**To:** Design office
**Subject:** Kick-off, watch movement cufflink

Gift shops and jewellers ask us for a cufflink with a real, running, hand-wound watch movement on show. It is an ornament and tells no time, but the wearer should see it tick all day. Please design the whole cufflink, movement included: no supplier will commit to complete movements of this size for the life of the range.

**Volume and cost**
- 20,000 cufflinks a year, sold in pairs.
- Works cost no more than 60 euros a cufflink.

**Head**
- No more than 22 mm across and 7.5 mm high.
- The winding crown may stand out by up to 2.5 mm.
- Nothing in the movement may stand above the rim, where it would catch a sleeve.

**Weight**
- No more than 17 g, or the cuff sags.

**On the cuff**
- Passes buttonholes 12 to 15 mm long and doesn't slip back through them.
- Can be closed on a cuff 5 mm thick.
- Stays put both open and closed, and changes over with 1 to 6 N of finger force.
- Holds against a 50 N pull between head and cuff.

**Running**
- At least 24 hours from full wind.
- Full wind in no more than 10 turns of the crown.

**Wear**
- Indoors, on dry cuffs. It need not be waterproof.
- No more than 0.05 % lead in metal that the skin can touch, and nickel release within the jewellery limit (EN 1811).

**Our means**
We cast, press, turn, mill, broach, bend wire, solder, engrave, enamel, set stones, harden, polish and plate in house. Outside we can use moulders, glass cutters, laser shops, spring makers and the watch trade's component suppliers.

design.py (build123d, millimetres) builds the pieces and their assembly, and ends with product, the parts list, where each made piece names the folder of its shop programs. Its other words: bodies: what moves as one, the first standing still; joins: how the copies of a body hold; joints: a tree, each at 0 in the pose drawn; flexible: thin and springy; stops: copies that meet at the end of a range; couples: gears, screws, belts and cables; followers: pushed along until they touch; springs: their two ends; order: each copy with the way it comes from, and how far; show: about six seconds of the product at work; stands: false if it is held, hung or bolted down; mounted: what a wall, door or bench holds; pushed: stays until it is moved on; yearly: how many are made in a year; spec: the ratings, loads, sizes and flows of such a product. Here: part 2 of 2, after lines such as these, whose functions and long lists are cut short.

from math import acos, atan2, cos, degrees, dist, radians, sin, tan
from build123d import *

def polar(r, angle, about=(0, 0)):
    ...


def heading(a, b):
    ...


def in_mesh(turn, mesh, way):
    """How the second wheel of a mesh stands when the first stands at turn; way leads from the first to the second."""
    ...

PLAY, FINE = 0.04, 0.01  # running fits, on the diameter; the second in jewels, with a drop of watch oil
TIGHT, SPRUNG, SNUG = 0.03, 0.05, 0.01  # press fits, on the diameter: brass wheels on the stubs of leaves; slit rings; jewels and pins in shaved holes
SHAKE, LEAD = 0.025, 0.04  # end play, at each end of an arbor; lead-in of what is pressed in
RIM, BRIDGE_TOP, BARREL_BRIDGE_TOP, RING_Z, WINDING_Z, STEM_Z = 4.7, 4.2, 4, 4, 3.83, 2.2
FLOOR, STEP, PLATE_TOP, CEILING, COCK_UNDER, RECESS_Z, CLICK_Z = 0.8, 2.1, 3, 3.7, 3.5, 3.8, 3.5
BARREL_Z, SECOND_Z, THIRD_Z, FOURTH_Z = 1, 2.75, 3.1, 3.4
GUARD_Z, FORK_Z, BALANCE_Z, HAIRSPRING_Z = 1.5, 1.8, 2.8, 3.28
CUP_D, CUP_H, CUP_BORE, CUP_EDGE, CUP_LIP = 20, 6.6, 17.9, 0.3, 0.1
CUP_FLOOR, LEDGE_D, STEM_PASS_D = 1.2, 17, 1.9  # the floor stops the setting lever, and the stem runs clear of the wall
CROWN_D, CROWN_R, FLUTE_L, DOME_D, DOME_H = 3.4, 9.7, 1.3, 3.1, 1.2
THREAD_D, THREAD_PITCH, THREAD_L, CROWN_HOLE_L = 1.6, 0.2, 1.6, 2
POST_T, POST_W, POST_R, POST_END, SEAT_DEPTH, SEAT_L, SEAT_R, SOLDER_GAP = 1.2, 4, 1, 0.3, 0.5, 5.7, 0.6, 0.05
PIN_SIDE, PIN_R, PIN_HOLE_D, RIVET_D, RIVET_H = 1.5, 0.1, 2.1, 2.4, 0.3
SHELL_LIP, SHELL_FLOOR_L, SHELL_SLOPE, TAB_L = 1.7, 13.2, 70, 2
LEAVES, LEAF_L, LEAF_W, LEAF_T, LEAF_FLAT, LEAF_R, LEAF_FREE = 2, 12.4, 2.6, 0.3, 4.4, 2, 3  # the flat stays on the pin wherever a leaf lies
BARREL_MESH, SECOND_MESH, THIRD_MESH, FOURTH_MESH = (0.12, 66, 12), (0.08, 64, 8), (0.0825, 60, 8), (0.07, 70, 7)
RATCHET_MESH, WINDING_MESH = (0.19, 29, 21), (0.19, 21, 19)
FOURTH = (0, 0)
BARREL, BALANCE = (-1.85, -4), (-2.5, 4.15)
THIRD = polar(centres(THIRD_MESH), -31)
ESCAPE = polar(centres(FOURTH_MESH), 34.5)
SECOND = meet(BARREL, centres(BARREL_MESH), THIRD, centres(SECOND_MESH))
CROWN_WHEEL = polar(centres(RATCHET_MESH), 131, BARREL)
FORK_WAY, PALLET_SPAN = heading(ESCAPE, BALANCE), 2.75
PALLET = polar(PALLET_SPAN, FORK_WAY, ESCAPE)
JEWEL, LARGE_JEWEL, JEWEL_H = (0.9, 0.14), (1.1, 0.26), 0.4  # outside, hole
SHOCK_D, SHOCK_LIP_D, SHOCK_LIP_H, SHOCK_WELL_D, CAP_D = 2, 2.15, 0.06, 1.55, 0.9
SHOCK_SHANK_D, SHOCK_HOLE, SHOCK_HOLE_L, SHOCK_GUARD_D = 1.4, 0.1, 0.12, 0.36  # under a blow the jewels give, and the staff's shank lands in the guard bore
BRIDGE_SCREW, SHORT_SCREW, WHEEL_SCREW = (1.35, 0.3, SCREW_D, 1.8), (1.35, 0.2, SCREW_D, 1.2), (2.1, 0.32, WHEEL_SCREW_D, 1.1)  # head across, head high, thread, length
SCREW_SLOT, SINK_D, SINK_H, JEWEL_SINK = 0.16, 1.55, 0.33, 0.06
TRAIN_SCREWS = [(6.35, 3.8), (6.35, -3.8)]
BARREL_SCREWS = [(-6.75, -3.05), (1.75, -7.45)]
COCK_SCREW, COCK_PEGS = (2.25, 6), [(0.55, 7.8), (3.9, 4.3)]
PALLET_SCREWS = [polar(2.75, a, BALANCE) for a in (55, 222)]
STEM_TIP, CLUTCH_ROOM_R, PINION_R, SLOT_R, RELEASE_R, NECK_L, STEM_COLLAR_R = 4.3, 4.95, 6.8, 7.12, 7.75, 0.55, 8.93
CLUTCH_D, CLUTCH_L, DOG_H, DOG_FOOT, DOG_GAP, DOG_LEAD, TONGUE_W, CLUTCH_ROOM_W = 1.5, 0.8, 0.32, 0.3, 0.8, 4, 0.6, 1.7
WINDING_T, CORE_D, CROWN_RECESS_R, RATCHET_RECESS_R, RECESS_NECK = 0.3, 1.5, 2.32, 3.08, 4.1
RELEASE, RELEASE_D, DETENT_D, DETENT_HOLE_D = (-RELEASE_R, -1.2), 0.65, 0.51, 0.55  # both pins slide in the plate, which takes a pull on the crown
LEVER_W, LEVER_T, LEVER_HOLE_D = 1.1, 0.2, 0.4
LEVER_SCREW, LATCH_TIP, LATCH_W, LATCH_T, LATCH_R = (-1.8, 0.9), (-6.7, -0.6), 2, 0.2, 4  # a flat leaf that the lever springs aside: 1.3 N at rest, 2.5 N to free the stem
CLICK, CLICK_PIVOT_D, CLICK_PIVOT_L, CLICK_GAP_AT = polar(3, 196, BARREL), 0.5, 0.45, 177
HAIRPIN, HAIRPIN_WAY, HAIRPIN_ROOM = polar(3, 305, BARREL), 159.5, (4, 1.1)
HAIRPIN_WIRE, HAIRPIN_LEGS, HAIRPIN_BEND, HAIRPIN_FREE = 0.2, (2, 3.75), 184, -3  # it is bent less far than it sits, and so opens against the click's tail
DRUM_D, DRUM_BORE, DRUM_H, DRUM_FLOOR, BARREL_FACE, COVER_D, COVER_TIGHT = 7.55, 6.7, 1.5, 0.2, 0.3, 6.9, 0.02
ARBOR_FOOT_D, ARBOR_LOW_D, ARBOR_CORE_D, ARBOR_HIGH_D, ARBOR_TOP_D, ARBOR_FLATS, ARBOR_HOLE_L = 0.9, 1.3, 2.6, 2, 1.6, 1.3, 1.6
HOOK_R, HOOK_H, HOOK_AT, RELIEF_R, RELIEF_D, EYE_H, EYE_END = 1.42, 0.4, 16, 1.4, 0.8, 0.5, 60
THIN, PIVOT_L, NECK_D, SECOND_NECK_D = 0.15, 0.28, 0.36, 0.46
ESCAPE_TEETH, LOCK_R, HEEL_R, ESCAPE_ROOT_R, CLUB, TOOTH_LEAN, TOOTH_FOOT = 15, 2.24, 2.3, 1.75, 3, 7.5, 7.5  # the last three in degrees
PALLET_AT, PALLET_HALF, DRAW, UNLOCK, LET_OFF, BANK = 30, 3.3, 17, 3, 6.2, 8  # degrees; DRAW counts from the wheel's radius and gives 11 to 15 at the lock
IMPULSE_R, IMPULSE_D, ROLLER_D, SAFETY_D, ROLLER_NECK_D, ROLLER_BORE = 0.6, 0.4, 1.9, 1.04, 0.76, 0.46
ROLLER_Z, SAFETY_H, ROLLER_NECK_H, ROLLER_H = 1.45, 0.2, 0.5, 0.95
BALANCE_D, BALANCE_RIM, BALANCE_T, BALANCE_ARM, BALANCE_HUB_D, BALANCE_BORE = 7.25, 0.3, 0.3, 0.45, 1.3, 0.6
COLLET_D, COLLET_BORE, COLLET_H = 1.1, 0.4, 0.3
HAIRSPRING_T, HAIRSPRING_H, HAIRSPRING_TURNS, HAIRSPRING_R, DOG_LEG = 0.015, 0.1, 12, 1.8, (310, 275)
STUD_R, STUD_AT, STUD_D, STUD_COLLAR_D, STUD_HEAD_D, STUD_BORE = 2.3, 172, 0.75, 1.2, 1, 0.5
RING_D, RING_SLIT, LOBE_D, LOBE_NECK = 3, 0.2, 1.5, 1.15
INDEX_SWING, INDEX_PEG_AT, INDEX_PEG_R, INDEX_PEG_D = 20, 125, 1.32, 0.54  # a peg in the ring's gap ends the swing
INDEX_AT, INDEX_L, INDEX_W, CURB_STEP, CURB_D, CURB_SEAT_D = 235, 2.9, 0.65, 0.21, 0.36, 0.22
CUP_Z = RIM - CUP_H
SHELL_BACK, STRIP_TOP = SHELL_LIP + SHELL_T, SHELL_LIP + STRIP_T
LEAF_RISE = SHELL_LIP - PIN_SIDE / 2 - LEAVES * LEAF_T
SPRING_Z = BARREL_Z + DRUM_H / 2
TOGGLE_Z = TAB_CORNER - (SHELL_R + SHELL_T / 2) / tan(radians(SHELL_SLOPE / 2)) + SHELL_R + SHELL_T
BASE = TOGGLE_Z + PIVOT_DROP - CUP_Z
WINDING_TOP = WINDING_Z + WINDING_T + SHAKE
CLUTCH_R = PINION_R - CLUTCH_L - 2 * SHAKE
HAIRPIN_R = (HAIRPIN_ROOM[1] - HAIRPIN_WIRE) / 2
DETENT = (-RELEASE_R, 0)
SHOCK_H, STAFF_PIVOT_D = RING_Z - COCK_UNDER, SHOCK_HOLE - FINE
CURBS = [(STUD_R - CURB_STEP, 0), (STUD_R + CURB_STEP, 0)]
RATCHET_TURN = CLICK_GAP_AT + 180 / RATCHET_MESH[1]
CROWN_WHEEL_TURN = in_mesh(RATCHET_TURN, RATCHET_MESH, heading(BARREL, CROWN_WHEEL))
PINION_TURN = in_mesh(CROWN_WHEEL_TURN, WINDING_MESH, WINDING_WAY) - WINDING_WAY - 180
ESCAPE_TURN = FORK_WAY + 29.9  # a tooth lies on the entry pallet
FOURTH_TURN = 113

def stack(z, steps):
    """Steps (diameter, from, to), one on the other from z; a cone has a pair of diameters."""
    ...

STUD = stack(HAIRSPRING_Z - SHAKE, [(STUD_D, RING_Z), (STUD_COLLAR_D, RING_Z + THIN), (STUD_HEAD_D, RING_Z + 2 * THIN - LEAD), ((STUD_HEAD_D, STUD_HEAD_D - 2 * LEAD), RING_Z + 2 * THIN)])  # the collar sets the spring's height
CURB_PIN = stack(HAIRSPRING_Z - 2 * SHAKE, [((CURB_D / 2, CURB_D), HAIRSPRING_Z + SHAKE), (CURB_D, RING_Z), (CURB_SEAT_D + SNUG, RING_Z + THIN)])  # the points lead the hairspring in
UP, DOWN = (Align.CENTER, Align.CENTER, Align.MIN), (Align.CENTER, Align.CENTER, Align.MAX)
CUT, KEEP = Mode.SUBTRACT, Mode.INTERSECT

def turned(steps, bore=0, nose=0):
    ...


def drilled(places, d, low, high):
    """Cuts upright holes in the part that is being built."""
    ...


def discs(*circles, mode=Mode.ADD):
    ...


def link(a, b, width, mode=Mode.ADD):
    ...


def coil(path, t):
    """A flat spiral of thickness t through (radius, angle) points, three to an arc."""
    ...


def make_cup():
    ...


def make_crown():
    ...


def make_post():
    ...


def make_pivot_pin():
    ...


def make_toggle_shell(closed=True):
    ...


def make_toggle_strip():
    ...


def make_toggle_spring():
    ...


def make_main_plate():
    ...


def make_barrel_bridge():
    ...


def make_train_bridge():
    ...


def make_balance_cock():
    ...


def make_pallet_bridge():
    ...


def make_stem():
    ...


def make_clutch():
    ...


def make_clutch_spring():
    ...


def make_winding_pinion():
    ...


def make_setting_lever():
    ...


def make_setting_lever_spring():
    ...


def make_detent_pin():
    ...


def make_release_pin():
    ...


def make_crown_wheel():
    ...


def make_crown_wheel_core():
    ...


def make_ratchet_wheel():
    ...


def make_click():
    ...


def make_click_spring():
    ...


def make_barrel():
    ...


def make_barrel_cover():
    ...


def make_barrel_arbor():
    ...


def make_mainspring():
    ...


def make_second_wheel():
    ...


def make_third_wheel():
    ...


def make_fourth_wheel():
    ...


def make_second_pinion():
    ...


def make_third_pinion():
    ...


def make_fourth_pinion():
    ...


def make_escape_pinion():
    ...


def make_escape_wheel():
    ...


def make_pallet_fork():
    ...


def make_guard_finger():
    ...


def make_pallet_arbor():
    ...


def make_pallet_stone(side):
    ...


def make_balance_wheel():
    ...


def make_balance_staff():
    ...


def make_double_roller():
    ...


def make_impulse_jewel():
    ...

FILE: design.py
def make_hairspring():
    count, (leg, curve) = 6 * HAIRSPRING_TURNS, DOG_LEG
    end = STUD_AT + degrees(STUD_D / 2 / STUD_R)
    path = [(COLLET_D / 2 + (HAIRSPRING_R - COLLET_D / 2) * k / count, leg - 60 * k) for k in range(count + 1)]
    path += [((HAIRSPRING_R + STUD_R) / 2, (leg + curve) / 2), (STUD_R, curve), (STUD_R, (curve + end) / 2), (STUD_R, end)]
    with BuildPart() as spring:
        extrude(coil(path, HAIRSPRING_T), HAIRSPRING_H)
        with Locations((0, 0, BALANCE_Z + BALANCE_T - HAIRSPRING_Z)):
            Cylinder(COLLET_D / 2, COLLET_H, align=UP)
            Cylinder(COLLET_BORE / 2, COLLET_H, align=UP, mode=CUT)
    return spring.part


def make_stud_carrier():
    with BuildPart() as carrier:
        with BuildSketch():
            discs((FOURTH, RING_D / 2), ((STUD_R, 0), LOBE_D / 2))
            Rectangle(STUD_R, LOBE_NECK, align=(Align.MIN, Align.CENTER))
            discs(((STUD_R, 0), (STUD_HEAD_D - SNUG) / 2), (FOURTH, (SHOCK_D - SPRUNG) / 2), mode=CUT)
            Rectangle(RING_D, RING_SLIT, align=(Align.MAX, Align.CENTER), mode=CUT)
        extrude(amount=THIN)
    return carrier.part


def make_regulator():
    gap = INDEX_SWING + degrees(INDEX_PEG_D / 2 / INDEX_PEG_R)
    with BuildPart() as regulator:
        with BuildSketch():
            Circle(RING_D / 2)
            link((0, 0), (INDEX_L - INDEX_W / 2, 0), INDEX_W)
            discs(*[(place, CURB_SEAT_D / 2) for place in CURBS], (FOURTH, (SHOCK_D - SPRUNG) / 2), mode=CUT)
            Polygon((0, 0), *[polar(RING_D, INDEX_PEG_AT - INDEX_AT + side * gap) for side in (-1, 1)], align=None, mode=CUT)
        extrude(amount=THIN)
    return regulator.part


def make_stud():
    return turned(STUD, STUD_BORE)


def make_curb_pin():
    return turned(CURB_PIN)


# Bought parts
def make_jewel(size):
    with BuildPart() as jewel:
        add(turned(stack(0, [(size[0], JEWEL_H)]), size[1]))
        chamfer(jewel.edges().filter_by(GeomType.CIRCLE).sort_by(SortBy.RADIUS)[-2:], LEAD)
        with Locations((0, 0, JEWEL_H + size[0] / 5)):
            Sphere(size[0] / 3, mode=CUT)  # oil cup
    return jewel.part


def make_shock_body():
    top = RING_Z + 2 * THIN + SHOCK_LIP_H - COCK_UNDER
    with BuildPart() as body:
        add(turned(stack(0, [((SHOCK_SHANK_D - 2 * LEAD, SHOCK_SHANK_D), LEAD), (SHOCK_SHANK_D, SHOCK_H),
                             ((SHOCK_D - 2 * SPRUNG, SHOCK_D), SHOCK_H + LEAD), (SHOCK_D, top - SHOCK_LIP_H), (SHOCK_LIP_D, top)]), SHOCK_HOLE))  # the second cone spreads the slit rings
        drilled([FOURTH], SHOCK_GUARD_D, 0, SHOCK_H - SHOCK_HOLE_L)
        drilled([FOURTH], SHOCK_WELL_D, SHOCK_H + THIN, top)
        drilled([FOURTH], CAP_D, SHOCK_H, top)
    return body.part


def make_cap_jewel():
    with BuildPart() as jewel:
        Cylinder(CAP_D / 2, 2 * THIN, align=UP)
        fillet(jewel.edges().sort_by(Axis.Z)[-1], SHOCK_LIP_H)
    return jewel.part


def make_shock_spring():
    with BuildPart() as spring:
        with BuildSketch():
            Circle(SHOCK_WELL_D / 2)
            Circle(SHOCK_WELL_D / 2 - THIN, mode=CUT)
            with PolarLocations(CAP_D / 2 - SHOCK_LIP_H, 3):
                Rectangle(2 * THIN, 2 * THIN, align=(Align.MIN, Align.CENTER))
        extrude(amount=SHOCK_LIP_H)
    return spring.part


def make_screw(size):
    head_d, head_h, d, length = size
    with BuildPart() as screw:
        add(turned(stack(-length, [(d, 0), (head_d, head_h)])))
        chamfer(screw.edges().sort_by(Axis.Z)[-1], PLAY)
        with Locations((0, 0, head_h)):
            Box(head_d, SCREW_SLOT, head_h, mode=CUT)
    return screw.part


def at(place, z=0, turn=0):
    return Location((*place, BASE + z), turn)


def on_stem(r, turn=PINION_TURN - DOG_LEAD):
    return Location((-r, 0, BASE + STEM_Z), (0, -90, turn))


def point(place, z=0):
    return [*place, BASE + z]


if __name__ == "__main__":
    over = Rot(180, 0, 0)
    toggle = Location((0, 0, TOGGLE_Z), (0, 90, 0))
    shocks = [at(BALANCE, COCK_UNDER), at(BALANCE, SHOCK_H) * over]
    jewel, large_jewel, curb_pin, leaf = make_jewel(JEWEL), make_jewel(LARGE_JEWEL), make_curb_pin(), make_toggle_spring()
    shock_body, cap_jewel, shock_spring = make_shock_body(), make_cap_jewel(), make_shock_spring()
    bridge_screw, short_screw = make_screw(BRIDGE_SCREW), make_screw(SHORT_SCREW)
    assembly = Compound(children=[
        at(FOURTH) * make_cup(),  # Cup-1
        at(FOURTH, CUP_Z + SEAT_DEPTH) * over * make_post(),  # Post-1
        Location((0, 0, TOGGLE_Z), (90, 0, 0)) * make_pivot_pin(),  # Pivot pin-1
        toggle * make_toggle_shell(),  # Toggle shell-1
        toggle * Pos(Z=SHELL_LIP) * make_toggle_strip(),  # Toggle strip-1
        *[side * Pos(Z=PIN_SIDE / 2 + k * LEAF_T) * leaf for side in (toggle * over, toggle) for k in range(LEAVES)],  # Toggle spring
        at(FOURTH) * make_main_plate(),  # Main plate-1
        at(FOURTH) * make_barrel_bridge(),  # Barrel bridge-1
        at(FOURTH) * make_train_bridge(),  # Train bridge-1
        at(FOURTH) * make_balance_cock(),  # Balance cock-1
        at(FOURTH, STEP) * make_pallet_bridge(),  # Pallet bridge-1
        on_stem(CROWN_R) * make_crown(),  # Crown-1
        on_stem(0) * make_stem(),  # Stem-1
        on_stem(CLUTCH_R) * make_clutch(),  # Clutch-1
        on_stem(CLUTCH_ROOM_R) * make_clutch_spring(),  # Clutch spring-1
        on_stem(PINION_R, PINION_TURN) * make_winding_pinion(),  # Winding pinion-1
        at(FOURTH, -LEVER_T) * make_setting_lever(),  # Setting lever-1
        at(FOURTH) * make_setting_lever_spring(),  # Setting lever spring-1
        at(DETENT) * make_detent_pin(),  # Detent pin-1
        at(RELEASE) * make_release_pin(),  # Release pin-1
        at(CROWN_WHEEL, WINDING_Z, CROWN_WHEEL_TURN) * make_crown_wheel(),  # Crown wheel-1
        at(CROWN_WHEEL, RECESS_Z) * make_crown_wheel_core(),  # Crown wheel core-1
        at(BARREL, WINDING_Z, RATCHET_TURN) * make_ratchet_wheel(),  # Ratchet wheel-1
        at(CLICK, CLICK_Z) * make_click(),  # Click-1
        at(HAIRPIN, CLICK_Z + THIN, HAIRPIN_WAY) * make_click_spring(),  # Click spring-1
        at(BARREL, BARREL_Z, RATCHET_TURN) * make_barrel(),  # Barrel-1
        at(BARREL, BARREL_Z + DRUM_H - DRUM_FLOOR) * make_barrel_cover(),  # Barrel cover-1
        at(BARREL, 0, RATCHET_TURN) * make_barrel_arbor(),  # Barrel arbor-1
        at(BARREL, SPRING_Z, RATCHET_TURN) * make_mainspring(),  # Mainspring-1
        at(SECOND, 0, in_mesh(RATCHET_TURN, BARREL_MESH, heading(BARREL, SECOND))) * make_second_pinion(),  # Second pinion-1
        at(SECOND, SECOND_Z) * make_second_wheel(),  # Second wheel-1
        at(THIRD, 0, in_mesh(0, SECOND_MESH, heading(SECOND, THIRD))) * make_third_pinion(),  # Third pinion-1
        at(THIRD, THIRD_Z) * make_third_wheel(),  # Third wheel-1
        at(FOURTH, 0, in_mesh(0, THIRD_MESH, heading(THIRD, FOURTH))) * make_fourth_pinion(),  # Fourth pinion-1
        at(FOURTH, FOURTH_Z, FOURTH_TURN) * make_fourth_wheel(),  # Fourth wheel-1
        at(ESCAPE, 0, in_mesh(FOURTH_TURN, FOURTH_MESH, heading(FOURTH, ESCAPE))) * make_escape_pinion(),  # Escape pinion-1
        at(ESCAPE, FORK_Z, ESCAPE_TURN) * make_escape_wheel(),  # Escape wheel-1
        at(PALLET) * make_pallet_arbor(),  # Pallet arbor-1
        at(PALLET, FORK_Z, FORK_WAY) * make_pallet_fork(),  # Pallet fork-1
        at(PALLET, GUARD_Z, FORK_WAY) * make_guard_finger(),  # Guard finger-1
        at(PALLET, FORK_Z + THIN / 2, FORK_WAY) * make_pallet_stone(1),  # Entry pallet-1
        at(PALLET, FORK_Z + THIN / 2, FORK_WAY) * make_pallet_stone(-1),  # Exit pallet-1
        at(BALANCE) * make_balance_staff(),  # Balance staff-1
        at(BALANCE, BALANCE_Z) * make_balance_wheel(),  # Balance wheel-1
        at(BALANCE, ROLLER_Z, FORK_WAY + 180) * make_double_roller(),  # Double roller-1
        at(polar(-IMPULSE_R, FORK_WAY, BALANCE)) * make_impulse_jewel(),  # Impulse jewel-1
        at(BALANCE, HAIRSPRING_Z) * make_hairspring(),  # Hairspring-1
        at(BALANCE, RING_Z, INDEX_AT) * make_regulator(),  # Regulator-1
        *[at(polar(r, INDEX_AT, BALANCE)) * curb_pin for r, _ in CURBS],  # Curb pin
        at(BALANCE, RING_Z + THIN, STUD_AT) * make_stud_carrier(),  # Stud carrier-1
        at(polar(STUD_R, STUD_AT, BALANCE)) * make_stud(),  # Stud-1
        *[place * shock_body for place in shocks],  # Shock bearing
        *[place * Pos(Z=SHOCK_H) * cap_jewel for place in shocks],  # Cap jewel
        *[place * Pos(Z=SHOCK_H + 2 * THIN) * shock_spring for place in shocks],  # Shock spring
        *[at(place, FLOOR) * over * jewel for place in (THIRD, FOURTH, ESCAPE, PALLET)],  # Jewel
        *[at(place, z) * jewel for place, z in ((THIRD, CEILING), (FOURTH, CEILING), (ESCAPE, CEILING), (PALLET, STEP))],  # Jewel
        *[place * large_jewel for place in (at(SECOND, FLOOR) * over, at(SECOND, CEILING))],  # Large jewel
        *[at(place, BARREL_BRIDGE_TOP - SINK_H, turn) * bridge_screw for place, turn in zip(BARREL_SCREWS, (90, 120))],  # Bridge screw
        *[at(place, BRIDGE_TOP - SINK_H, turn) * bridge_screw for place, turn in zip([*TRAIN_SCREWS, COCK_SCREW], (65, 80, 150))],  # Bridge screw
        *[at(place, STEP + JEWEL_H) * short_screw for place in PALLET_SCREWS],  # Short screw
        at(LEVER_SCREW, -LATCH_T) * over * short_screw,  # Short screw-3
        at(CROWN_WHEEL, WINDING_TOP, 22) * make_screw(WHEEL_SCREW),  # Crown wheel screw-1
        at(BARREL, WINDING_Z + WINDING_T, 52) * make_screw(WHEEL_SCREW),  # Wheel screw-1
    ])


def made(name, material, finish, **more):
    return {name: {"folder": name.lower().replace(" ", "_"), "material": material, "finish": finish, **more}}


def screw(name, size):
    d, length = size[2:]
    return {"bought": f"{name}, hardened, thread-cutting, slotted, S{d} x {length}", "material": "stainless steel 420", "finish": "stainless steel",
            "threads": [{"male": True, "d": d, "pitch": -d / 4, "from": [0, 0, 0], "to": [0, 0, -length]}]}


def ruby(name, finish="#7d4260 plastic"):
    return {"bought": name, "material": "synthetic ruby", "finish": finish}


def hinge(name, place, z=PLATE_TOP, axis=(0, 0, 1), **more):
    return {"name": name, "type": "hinge", "on": "frame", "moves": name, "at": point(place, z), "axis": axis, **more}


def gears(follows, drive, ratio, *between):
    return {"follows": follows, "drive": drive, "ratio": ratio, "between": between}


def put(*copies, way=(0, 0, 1), travel=6, **more):
    return {"put": copies, "from": way, "travel": travel, **more}


def group(name, first, *steps):
    return {"group": name, "steps": [{"put": [first]}, *steps]}


BELOW, OUTSIDE, SHOCK = (0, 0, -1), (-1, 0, 0), "jewelled shock bearing for a balance, 2.0 mm"
HAIRSPRING = "hairspring with collet and stud, 18,000 beats an hour"
STEEL, SPRING = "stainless steel 420", "stainless spring steel 301"
product = {
    "name": "Watch movement cufflink",
    "yearly": 20000,
    "pieces": {
        **made("Cup", "brass C260", "chrome"),  # white bronze, not nickel, lies under all chrome
        **made("Post", "phosphor bronze", "chrome"),
        **made("Pivot pin", "stainless steel 304", "stainless steel", set=True),
        **made("Toggle shell", "stainless steel 304", "stainless steel", set=True),
        **made("Toggle strip", "stainless steel 304", "stainless steel"),
        **made("Toggle spring", SPRING, "stainless steel", flexible=True),
        **made("Main plate", "brass C260", "nickel"),
        **made("Barrel bridge", "brass C260", "brass"),  # bridges and cock are gilded over white bronze
        **made("Train bridge", "brass C260", "brass"),
        **made("Balance cock", "brass C260", "brass"),
        **made("Pallet bridge", "brass C260", "brass"),
        **made("Crown", "brass C260", "chrome", threads=[{"male": False, "d": THREAD_D, "pitch": THREAD_PITCH, "from": [0, 0, 0], "to": [0, 0, CROWN_HOLE_L - 1.5 * THREAD_PITCH]}]),
        **made("Stem", STEEL, "stainless steel", threads=[{"male": True, "d": THREAD_D, "pitch": THREAD_PITCH, "from": [0, 0, STEM_COLLAR_R], "to": [0, 0, CROWN_R + THREAD_L]}]),
        **made("Clutch", STEEL, "stainless steel"),
        **made("Clutch spring", "stainless steel 304", "stainless steel"),
        **made("Winding pinion", STEEL, "stainless steel"),
        **made("Setting lever", SPRING, "stainless steel"),
        **made("Setting lever spring", SPRING, "stainless steel", flexible=True),
        **made("Detent pin", STEEL, "stainless steel"),
        **made("Release pin", STEEL, "stainless steel"),
        **made("Crown wheel", STEEL, "stainless steel"),
        **made("Crown wheel core", "phosphor bronze", "phosphor bronze"),
        **made("Ratchet wheel", STEEL, "stainless steel"),
        **made("Click", STEEL, "stainless steel"),
        **made("Click spring", SPRING, "stainless steel", flexible=True),
        **made("Barrel", "brass C360", "brass"),
        **made("Barrel cover", "brass C360", "brass"),
        **made("Barrel arbor", "free-cutting steel 11SMnPb30", "nickel"),  # left soft, for its screw to cut a thread in
        **made("Second wheel", "brass C260", "brass"),
        **made("Third wheel", "brass C260", "brass"),
        **made("Fourth wheel", "brass C260", "brass"),
        **made("Second pinion", STEEL, "stainless steel"),
        **made("Third pinion", STEEL, "stainless steel"),
        **made("Fourth pinion", STEEL, "stainless steel"),
        **made("Escape pinion", STEEL, "stainless steel"),
        **made("Escape wheel", SPRING, "stainless steel"),
        **made("Pallet arbor", STEEL, "stainless steel"),
        **made("Pallet fork", SPRING, "stainless steel"),
        **made("Guard finger", "brass C260", "brass"),
        **made("Balance staff", STEEL, "stainless steel"),
        **made("Balance wheel", "brass C260", "brass"),  # gilded
        **made("Double roller", "brass C360", "brass"),
        **made("Regulator", SPRING, "stainless steel"),
        **made("Curb pin", "brass C260", "brass"),
        **made("Stud carrier", SPRING, "stainless steel"),
        "Mainspring": {"bought": "watch mainspring 1.0 x 0.075 x 215, with slipping bridle", "material": SPRING, "finish": "stainless steel", "flexible": True},
        "Hairspring": {"bought": HAIRSPRING, "material": SPRING, "finish": "stainless steel", "flexible": True},
        "Stud": {"bought": HAIRSPRING, "material": "brass C260", "finish": "brass"},
        "Shock bearing": {"bought": SHOCK, "material": STEEL, "finish": "stainless steel"},
        "Cap jewel": ruby(SHOCK, "#cf98c6 plastic"),
        "Shock spring": {"bought": SHOCK, "material": "phosphor bronze", "finish": "brass"},
        "Jewel": ruby(f"hole jewel {JEWEL[1]} x {JEWEL[0]}"),

        "Large jewel": ruby(f"hole jewel {LARGE_JEWEL[1]} x {LARGE_JEWEL[0]}"),
        "Entry pallet": ruby("entry pallet jewel"),
        "Exit pallet": ruby("exit pallet jewel"),
        "Impulse jewel": ruby("impulse jewel 0.41"),
        "Bridge screw": screw("watch bridge screw", BRIDGE_SCREW),
        "Short screw": screw("low-head watch screw", SHORT_SCREW),
        "Wheel screw": screw("wide-head watch screw", WHEEL_SCREW),
        "Crown wheel screw": screw("left-hand wide-head watch screw", WHEEL_SCREW),  # the wheel turns anticlockwise in winding, and so tightens it
    },
    "bodies": {
        "frame": ["Cup-1"],  # also holds the hairspring, whose collet grips the staff, and the stem's latch, which moves only to free the stem
        "toggle": ["Toggle shell-1", "Toggle strip-1", *[f"Toggle spring-{k + 1}" for k in range(2 * LEAVES)]],
        "stem": ["Stem-1", "Crown-1"],
        "clutch": ["Clutch-1"],
        "winding pinion": ["Winding pinion-1"],
        "crown wheel": ["Crown wheel-1"],
        "ratchet": ["Ratchet wheel-1", "Barrel arbor-1", "Wheel screw-1"],
        "click": ["Click-1"],
        "barrel": ["Barrel-1", "Barrel cover-1", "Mainspring-1"],  # the spring's eye turns with the arbor, and its bridle slips at full wind
        "second": ["Second pinion-1", "Second wheel-1"],
        "third": ["Third pinion-1", "Third wheel-1"],
        "fourth": ["Fourth pinion-1", "Fourth wheel-1"],
        "escape": ["Escape pinion-1", "Escape wheel-1"],
        "fork": ["Pallet arbor-1", "Pallet fork-1", "Guard finger-1", "Entry pallet-1", "Exit pallet-1"],
        "balance": ["Balance staff-1", "Balance wheel-1", "Double roller-1", "Impulse jewel-1"],
        "regulator": ["Regulator-1", "Curb pin-1", "Curb pin-2"],
    },

    "joins": [
        ["Post-1", "Cup-1", "solder"],  # silver solder, before plating
        ["Main plate-1", "Cup-1", "glue"],  # epoxy at the plate's edge, away from the stem, once the stem is home and has turned the movement into line
        ["Crown-1", "Stem-1", "glue"],  # thread locker
        ["Pivot pin-1", "Post-1", "stake"],  # riveted with a shim each side of the toggle
        ["Toggle shell-1", "Toggle strip-1", "stake"],  # two tabs folded over
        *[[f"Jewel-{k}", "Main plate-1", "press"] for k in (1, 2, 3, 4)],
        *[[f"Jewel-{k}", "Train bridge-1", "press"] for k in (5, 6, 7)],
        # the stud carrier is a slit ring sprung on; fork and guard finger are pressed on in one jig, which holds them in line; the curb pins also take a drop of retaining compound
        *[[a + "-1", b + "-1", "press"] for a, b in (
            ("Large jewel", "Main plate"), ("Shock bearing", "Balance cock"), ("Stud carrier", "Shock bearing"), ("Stud", "Stud carrier"), ("Curb pin", "Regulator"),
            ("Detent pin", "Setting lever"), ("Release pin", "Setting lever"), ("Barrel cover", "Barrel"), ("Second wheel", "Second pinion"), ("Third wheel", "Third pinion"), ("Fourth wheel", "Fourth pinion"),
            ("Escape wheel", "Escape pinion"), ("Pallet fork", "Pallet arbor"), ("Guard finger", "Pallet arbor"), ("Balance wheel", "Balance staff"), ("Double roller", "Balance staff"))],
        ["Jewel-8", "Pallet bridge-1", "press"], ["Large jewel-2", "Train bridge-1", "press"], ["Shock bearing-2", "Main plate-1", "press"], ["Curb pin-2", "Regulator-1", "press"],
        ["Entry pallet-1", "Pallet fork-1", "press"], ["Exit pallet-1", "Pallet fork-1", "press"], ["Impulse jewel-1", "Double roller-1", "press"],  # pushed in, set, then fixed with shellac
    ],
    "joints": [
        hinge("toggle", FOURTH, TOGGLE_Z - BASE, (0, 1, 0), holds_by=["Toggle spring-1", "Pivot pin-1"]),
        hinge("stem", DETENT, STEM_Z, (1, 0, 0)),  # it only winds: with no hands to set, it has no pulled-out position
        {"name": "clutch", "type": "slide", "on": "stem", "moves": "clutch", "at": point((-PINION_R, 0), STEM_Z), "axis": [1, 0, 0], "range": [0, DOG_H]},  # its ramps lift it so far when the crown is turned back
        hinge("winding pinion", (-PINION_R, 0), STEM_Z, (1, 0, 0)),
        hinge("crown wheel", CROWN_WHEEL, WINDING_Z),
        hinge("ratchet", BARREL),
        hinge("click", CLICK, CLICK_Z, range=[0, 20]),  # from the ratchet wheel to the wall of its recess
        # the barrel turns on its arbor, and the winding pinion on the stem
        hinge("barrel", BARREL, STEP), hinge("second", SECOND), hinge("third", THIRD), hinge("fourth", FOURTH), hinge("escape", ESCAPE),
        hinge("fork", PALLET, FORK_Z, range=[-BANK, BANK]),
        hinge("balance", BALANCE, range=[-310, 310]),  # there the impulse jewel knocks on the outside of a horn
        hinge("regulator", BALANCE, RING_Z, range=[-INDEX_SWING, INDEX_SWING], holds_by=["Regulator-1", "Shock bearing-1"]),
    ],
    "couples": [
        gears("crown wheel", "winding pinion", WINDING_MESH[2] / WINDING_MESH[1], "Crown wheel-1", "Winding pinion-1"),
        gears("ratchet", "crown wheel", -RATCHET_MESH[2] / RATCHET_MESH[1], "Ratchet wheel-1", "Crown wheel-1"),
        # the barrel drives the train; it is listed from the escape wheel, which sets its pace
        gears("fourth", "escape", -FOURTH_MESH[2] / FOURTH_MESH[1], "Fourth wheel-1", "Escape pinion-1"),
        gears("third", "fourth", -THIRD_MESH[2] / THIRD_MESH[1], "Third wheel-1", "Fourth pinion-1"),
        gears("second", "third", -SECOND_MESH[2] / SECOND_MESH[1], "Second wheel-1", "Third pinion-1"),
        gears("barrel", "second", -BARREL_MESH[2] / BARREL_MESH[1], "Barrel-1", "Second pinion-1"),
    ],
    "stops": [*[{"joint": "fork", "at": side * BANK, "between": ["Pallet fork-1", "Main plate-1"]} for side in (-1, 1)],
              *[{"joint": "regulator", "at": side * INDEX_SWING, "between": ["Regulator-1", "Balance cock-1"]} for side in (-1, 1)]],
    "followers": [
        {"joint": "winding pinion", "between": ["Winding pinion-1", "Clutch-1"], "pushed": True},  # forward only: backward the clutch slips
        {"joint": "click", "between": ["Click-1", "Ratchet wheel-1"], "toward": -1},
        {"joint": "fork", "between": ["Pallet fork-1", "Impulse jewel-1"], "pushed": True},  # the jewel only unlocks it; then the escape wheel drives fork and balance
        {"joint": "escape", "between": ["Escape wheel-1", "Entry pallet-1", "Exit pallet-1"], "toward": -1, "runs_on": 360 / ESCAPE_TEETH},
    ],
    "springs": [
        *[{"copy": f"Toggle spring-{k + 1}", **{end: ["toggle", [(-1 if k < LEAVES else 1) * (PIN_SIDE / 2 + (k % LEAVES + 1) * LEAF_T + LEAF_RISE), 0, TOGGLE_Z + side * LEAF_L / 2]]
                                                for end, side in (("from", -1), ("to", 1))}} for k in range(2 * LEAVES)],
        {"copy": "Clutch spring-1", "from": ["frame", point((-CLUTCH_ROOM_R, 0), STEM_Z)], "to": ["clutch", point((-CLUTCH_R, 0), STEM_Z)]},
        {"copy": "Click spring-1", "from": ["frame", point(polar(-HAIRPIN_R, HAIRPIN_WAY + 90, polar(HAIRPIN_LEGS[0], HAIRPIN_WAY, HAIRPIN)), CLICK_Z + THIN)],
         "to": ["click", point(polar(HAIRPIN_LEGS[1], HAIRPIN_WAY + 180 - HAIRPIN_BEND, polar(HAIRPIN_R, HAIRPIN_WAY + 270 - HAIRPIN_BEND, HAIRPIN)), CLICK_Z + THIN)]},
        {"copy": "Mainspring-1", "from": ["ratchet", point(polar(ARBOR_CORE_D / 2, RATCHET_TURN + HOOK_AT, BARREL), SPRING_Z)], "to": ["barrel", point(polar(DRUM_BORE / 2, RATCHET_TURN, BARREL), SPRING_Z)]},
        {"copy": "Hairspring-1", "from": ["frame", point(polar(STUD_R, STUD_AT, BALANCE), HAIRSPRING_Z)], "to": ["balance", point(polar(COLLET_BORE / 2, DOG_LEG[0], BALANCE), HAIRSPRING_Z)]},
    ],
    "order": [
        group("second", "Second pinion-1", put("Second wheel-1")),
        group("third", "Third pinion-1", put("Third wheel-1")),
        group("fourth", "Fourth pinion-1", put("Fourth wheel-1")),
        group("escape", "Escape pinion-1", put("Escape wheel-1", way=BELOW)),
        group("fork", "Pallet arbor-1", put("Pallet fork-1"), put("Guard finger-1", way=BELOW), put("Entry pallet-1", "Exit pallet-1")),
        group("barrel", "Barrel-1", put("Barrel arbor-1"), put("Mainspring-1"), put("Barrel cover-1")),
        group("balance", "Balance staff-1", put("Balance wheel-1"), put("Double roller-1", way=BELOW), put("Impulse jewel-1", way=BELOW), put("Hairspring-1", "Stud-1")),
        group("regulator", "Regulator-1", put("Curb pin-1", way=BELOW), put("Curb pin-2", way=BELOW)),
        group("shock bearing", "Shock bearing-1", put("Cap jewel-1", "Shock spring-1"), put("Stud carrier-1", way=BELOW), put("@regulator", way=BELOW)),
        # on the upturned cock, the hairspring is laid between the curb pins and its stud is pressed home; cock and balance then go in as one
        group("cock", "Balance cock-1", put("@shock bearing"), put("@balance", way=BELOW)),
        group("train bridge", "Train bridge-1", put("Jewel-5", "Jewel-6", "Jewel-7", "Large jewel-2")),
        group("pallet bridge", "Pallet bridge-1", put("Jewel-8")),
        group("lever", "Setting lever-1", put("Detent pin-1", "Release pin-1")),
        group("stem", "Stem-1", put("Crown-1", way=OUTSIDE)),
        group("movement", "Main plate-1", put("Jewel-1", "Jewel-2", "Jewel-3", "Jewel-4", "Large jewel-1"), put("Shock bearing-2", "Cap jewel-2", "Shock spring-2", way=BELOW),
              put("@lever", way=BELOW), put("Setting lever spring-1", way=BELOW), put("Short screw-3", way=BELOW),
              put("Winding pinion-1"), put("Clutch-1", path=[[DOG_H + PLAY, 0, 0], [0, 0, 6]]), put("Clutch spring-1"),
              put("@barrel"), put("@escape"), put("@second"), put("@fork"), put("@pallet bridge"), put("Short screw-1", "Short screw-2"),
              put("@cock"), put("Bridge screw-5"), put("@third"), put("@fourth"), put("@train bridge"), put("Bridge screw-3", "Bridge screw-4"),
              put("Barrel bridge-1"), put("Bridge screw-1", "Bridge screw-2"), put("Click-1"), put("Click spring-1"),
              put("Crown wheel core-1"), put("Crown wheel-1"), put("Crown wheel screw-1"), put("Ratchet wheel-1"), put("Wheel screw-1")),
        {"put": ["Cup-1"]}, put("Post-1", way=BELOW),
        put("Toggle shell-1", way=OUTSIDE), put("Toggle spring-2", way=(1, 0, 0)), put("Toggle spring-1", way=(1, 0, 0)),
        put("Pivot pin-1", way=(0, 1, 0), travel=10),  # a punch holds the leaves down while the pin goes in
        put("Toggle spring-3", way=(1, 0, 0)), put("Toggle spring-4", way=(1, 0, 0)), put("Toggle strip-1", way=(1, 0, 0)),
        put("@movement", travel=8),
        put("@stem", way=OUTSIDE, travel=8, aside={name: [0, 0, -THIN - 2 * SHAKE] for name in ("Setting lever-1", "Setting lever spring-1", "Detent pin-1", "Release pin-1")}),
    ],
    "show": [{"move": {"toggle": 90}, "seconds": 0.8}, {"move": {"stem": 720}, "seconds": 2},
             *[{"move": {"balance": swing}, "seconds": 0.4} for swing in (250, -250) * 4]],
    "spec": {"size": [None, CUP_D, None], "grams": 15, "loads": [
        {"on": "Cup-1", "newtons": 50, "way": [0, 0, 1], "at": point(FOURTH, CUP_Z + CUP_FLOOR)},  # a pull on the post's joint
        {"on": "Toggle shell-1", "newtons": 50, "way": [0, 0, -1], "at": [-SHELL_BACK, 0, TOGGLE_Z]},  # the cuff's pull, which acts with the toggle crosswise
        {"on": "Cup-1", "newtons": 20, "way": [0, 1, 0], "at": point((0, -CUP_D / 2), CUP_Z + CUP_FLOOR)}]},  # a thumb's push
    "stands": False,
    "mounted": ["Post-1"],  # it hangs loose in the buttonholes, between head and toggle
}
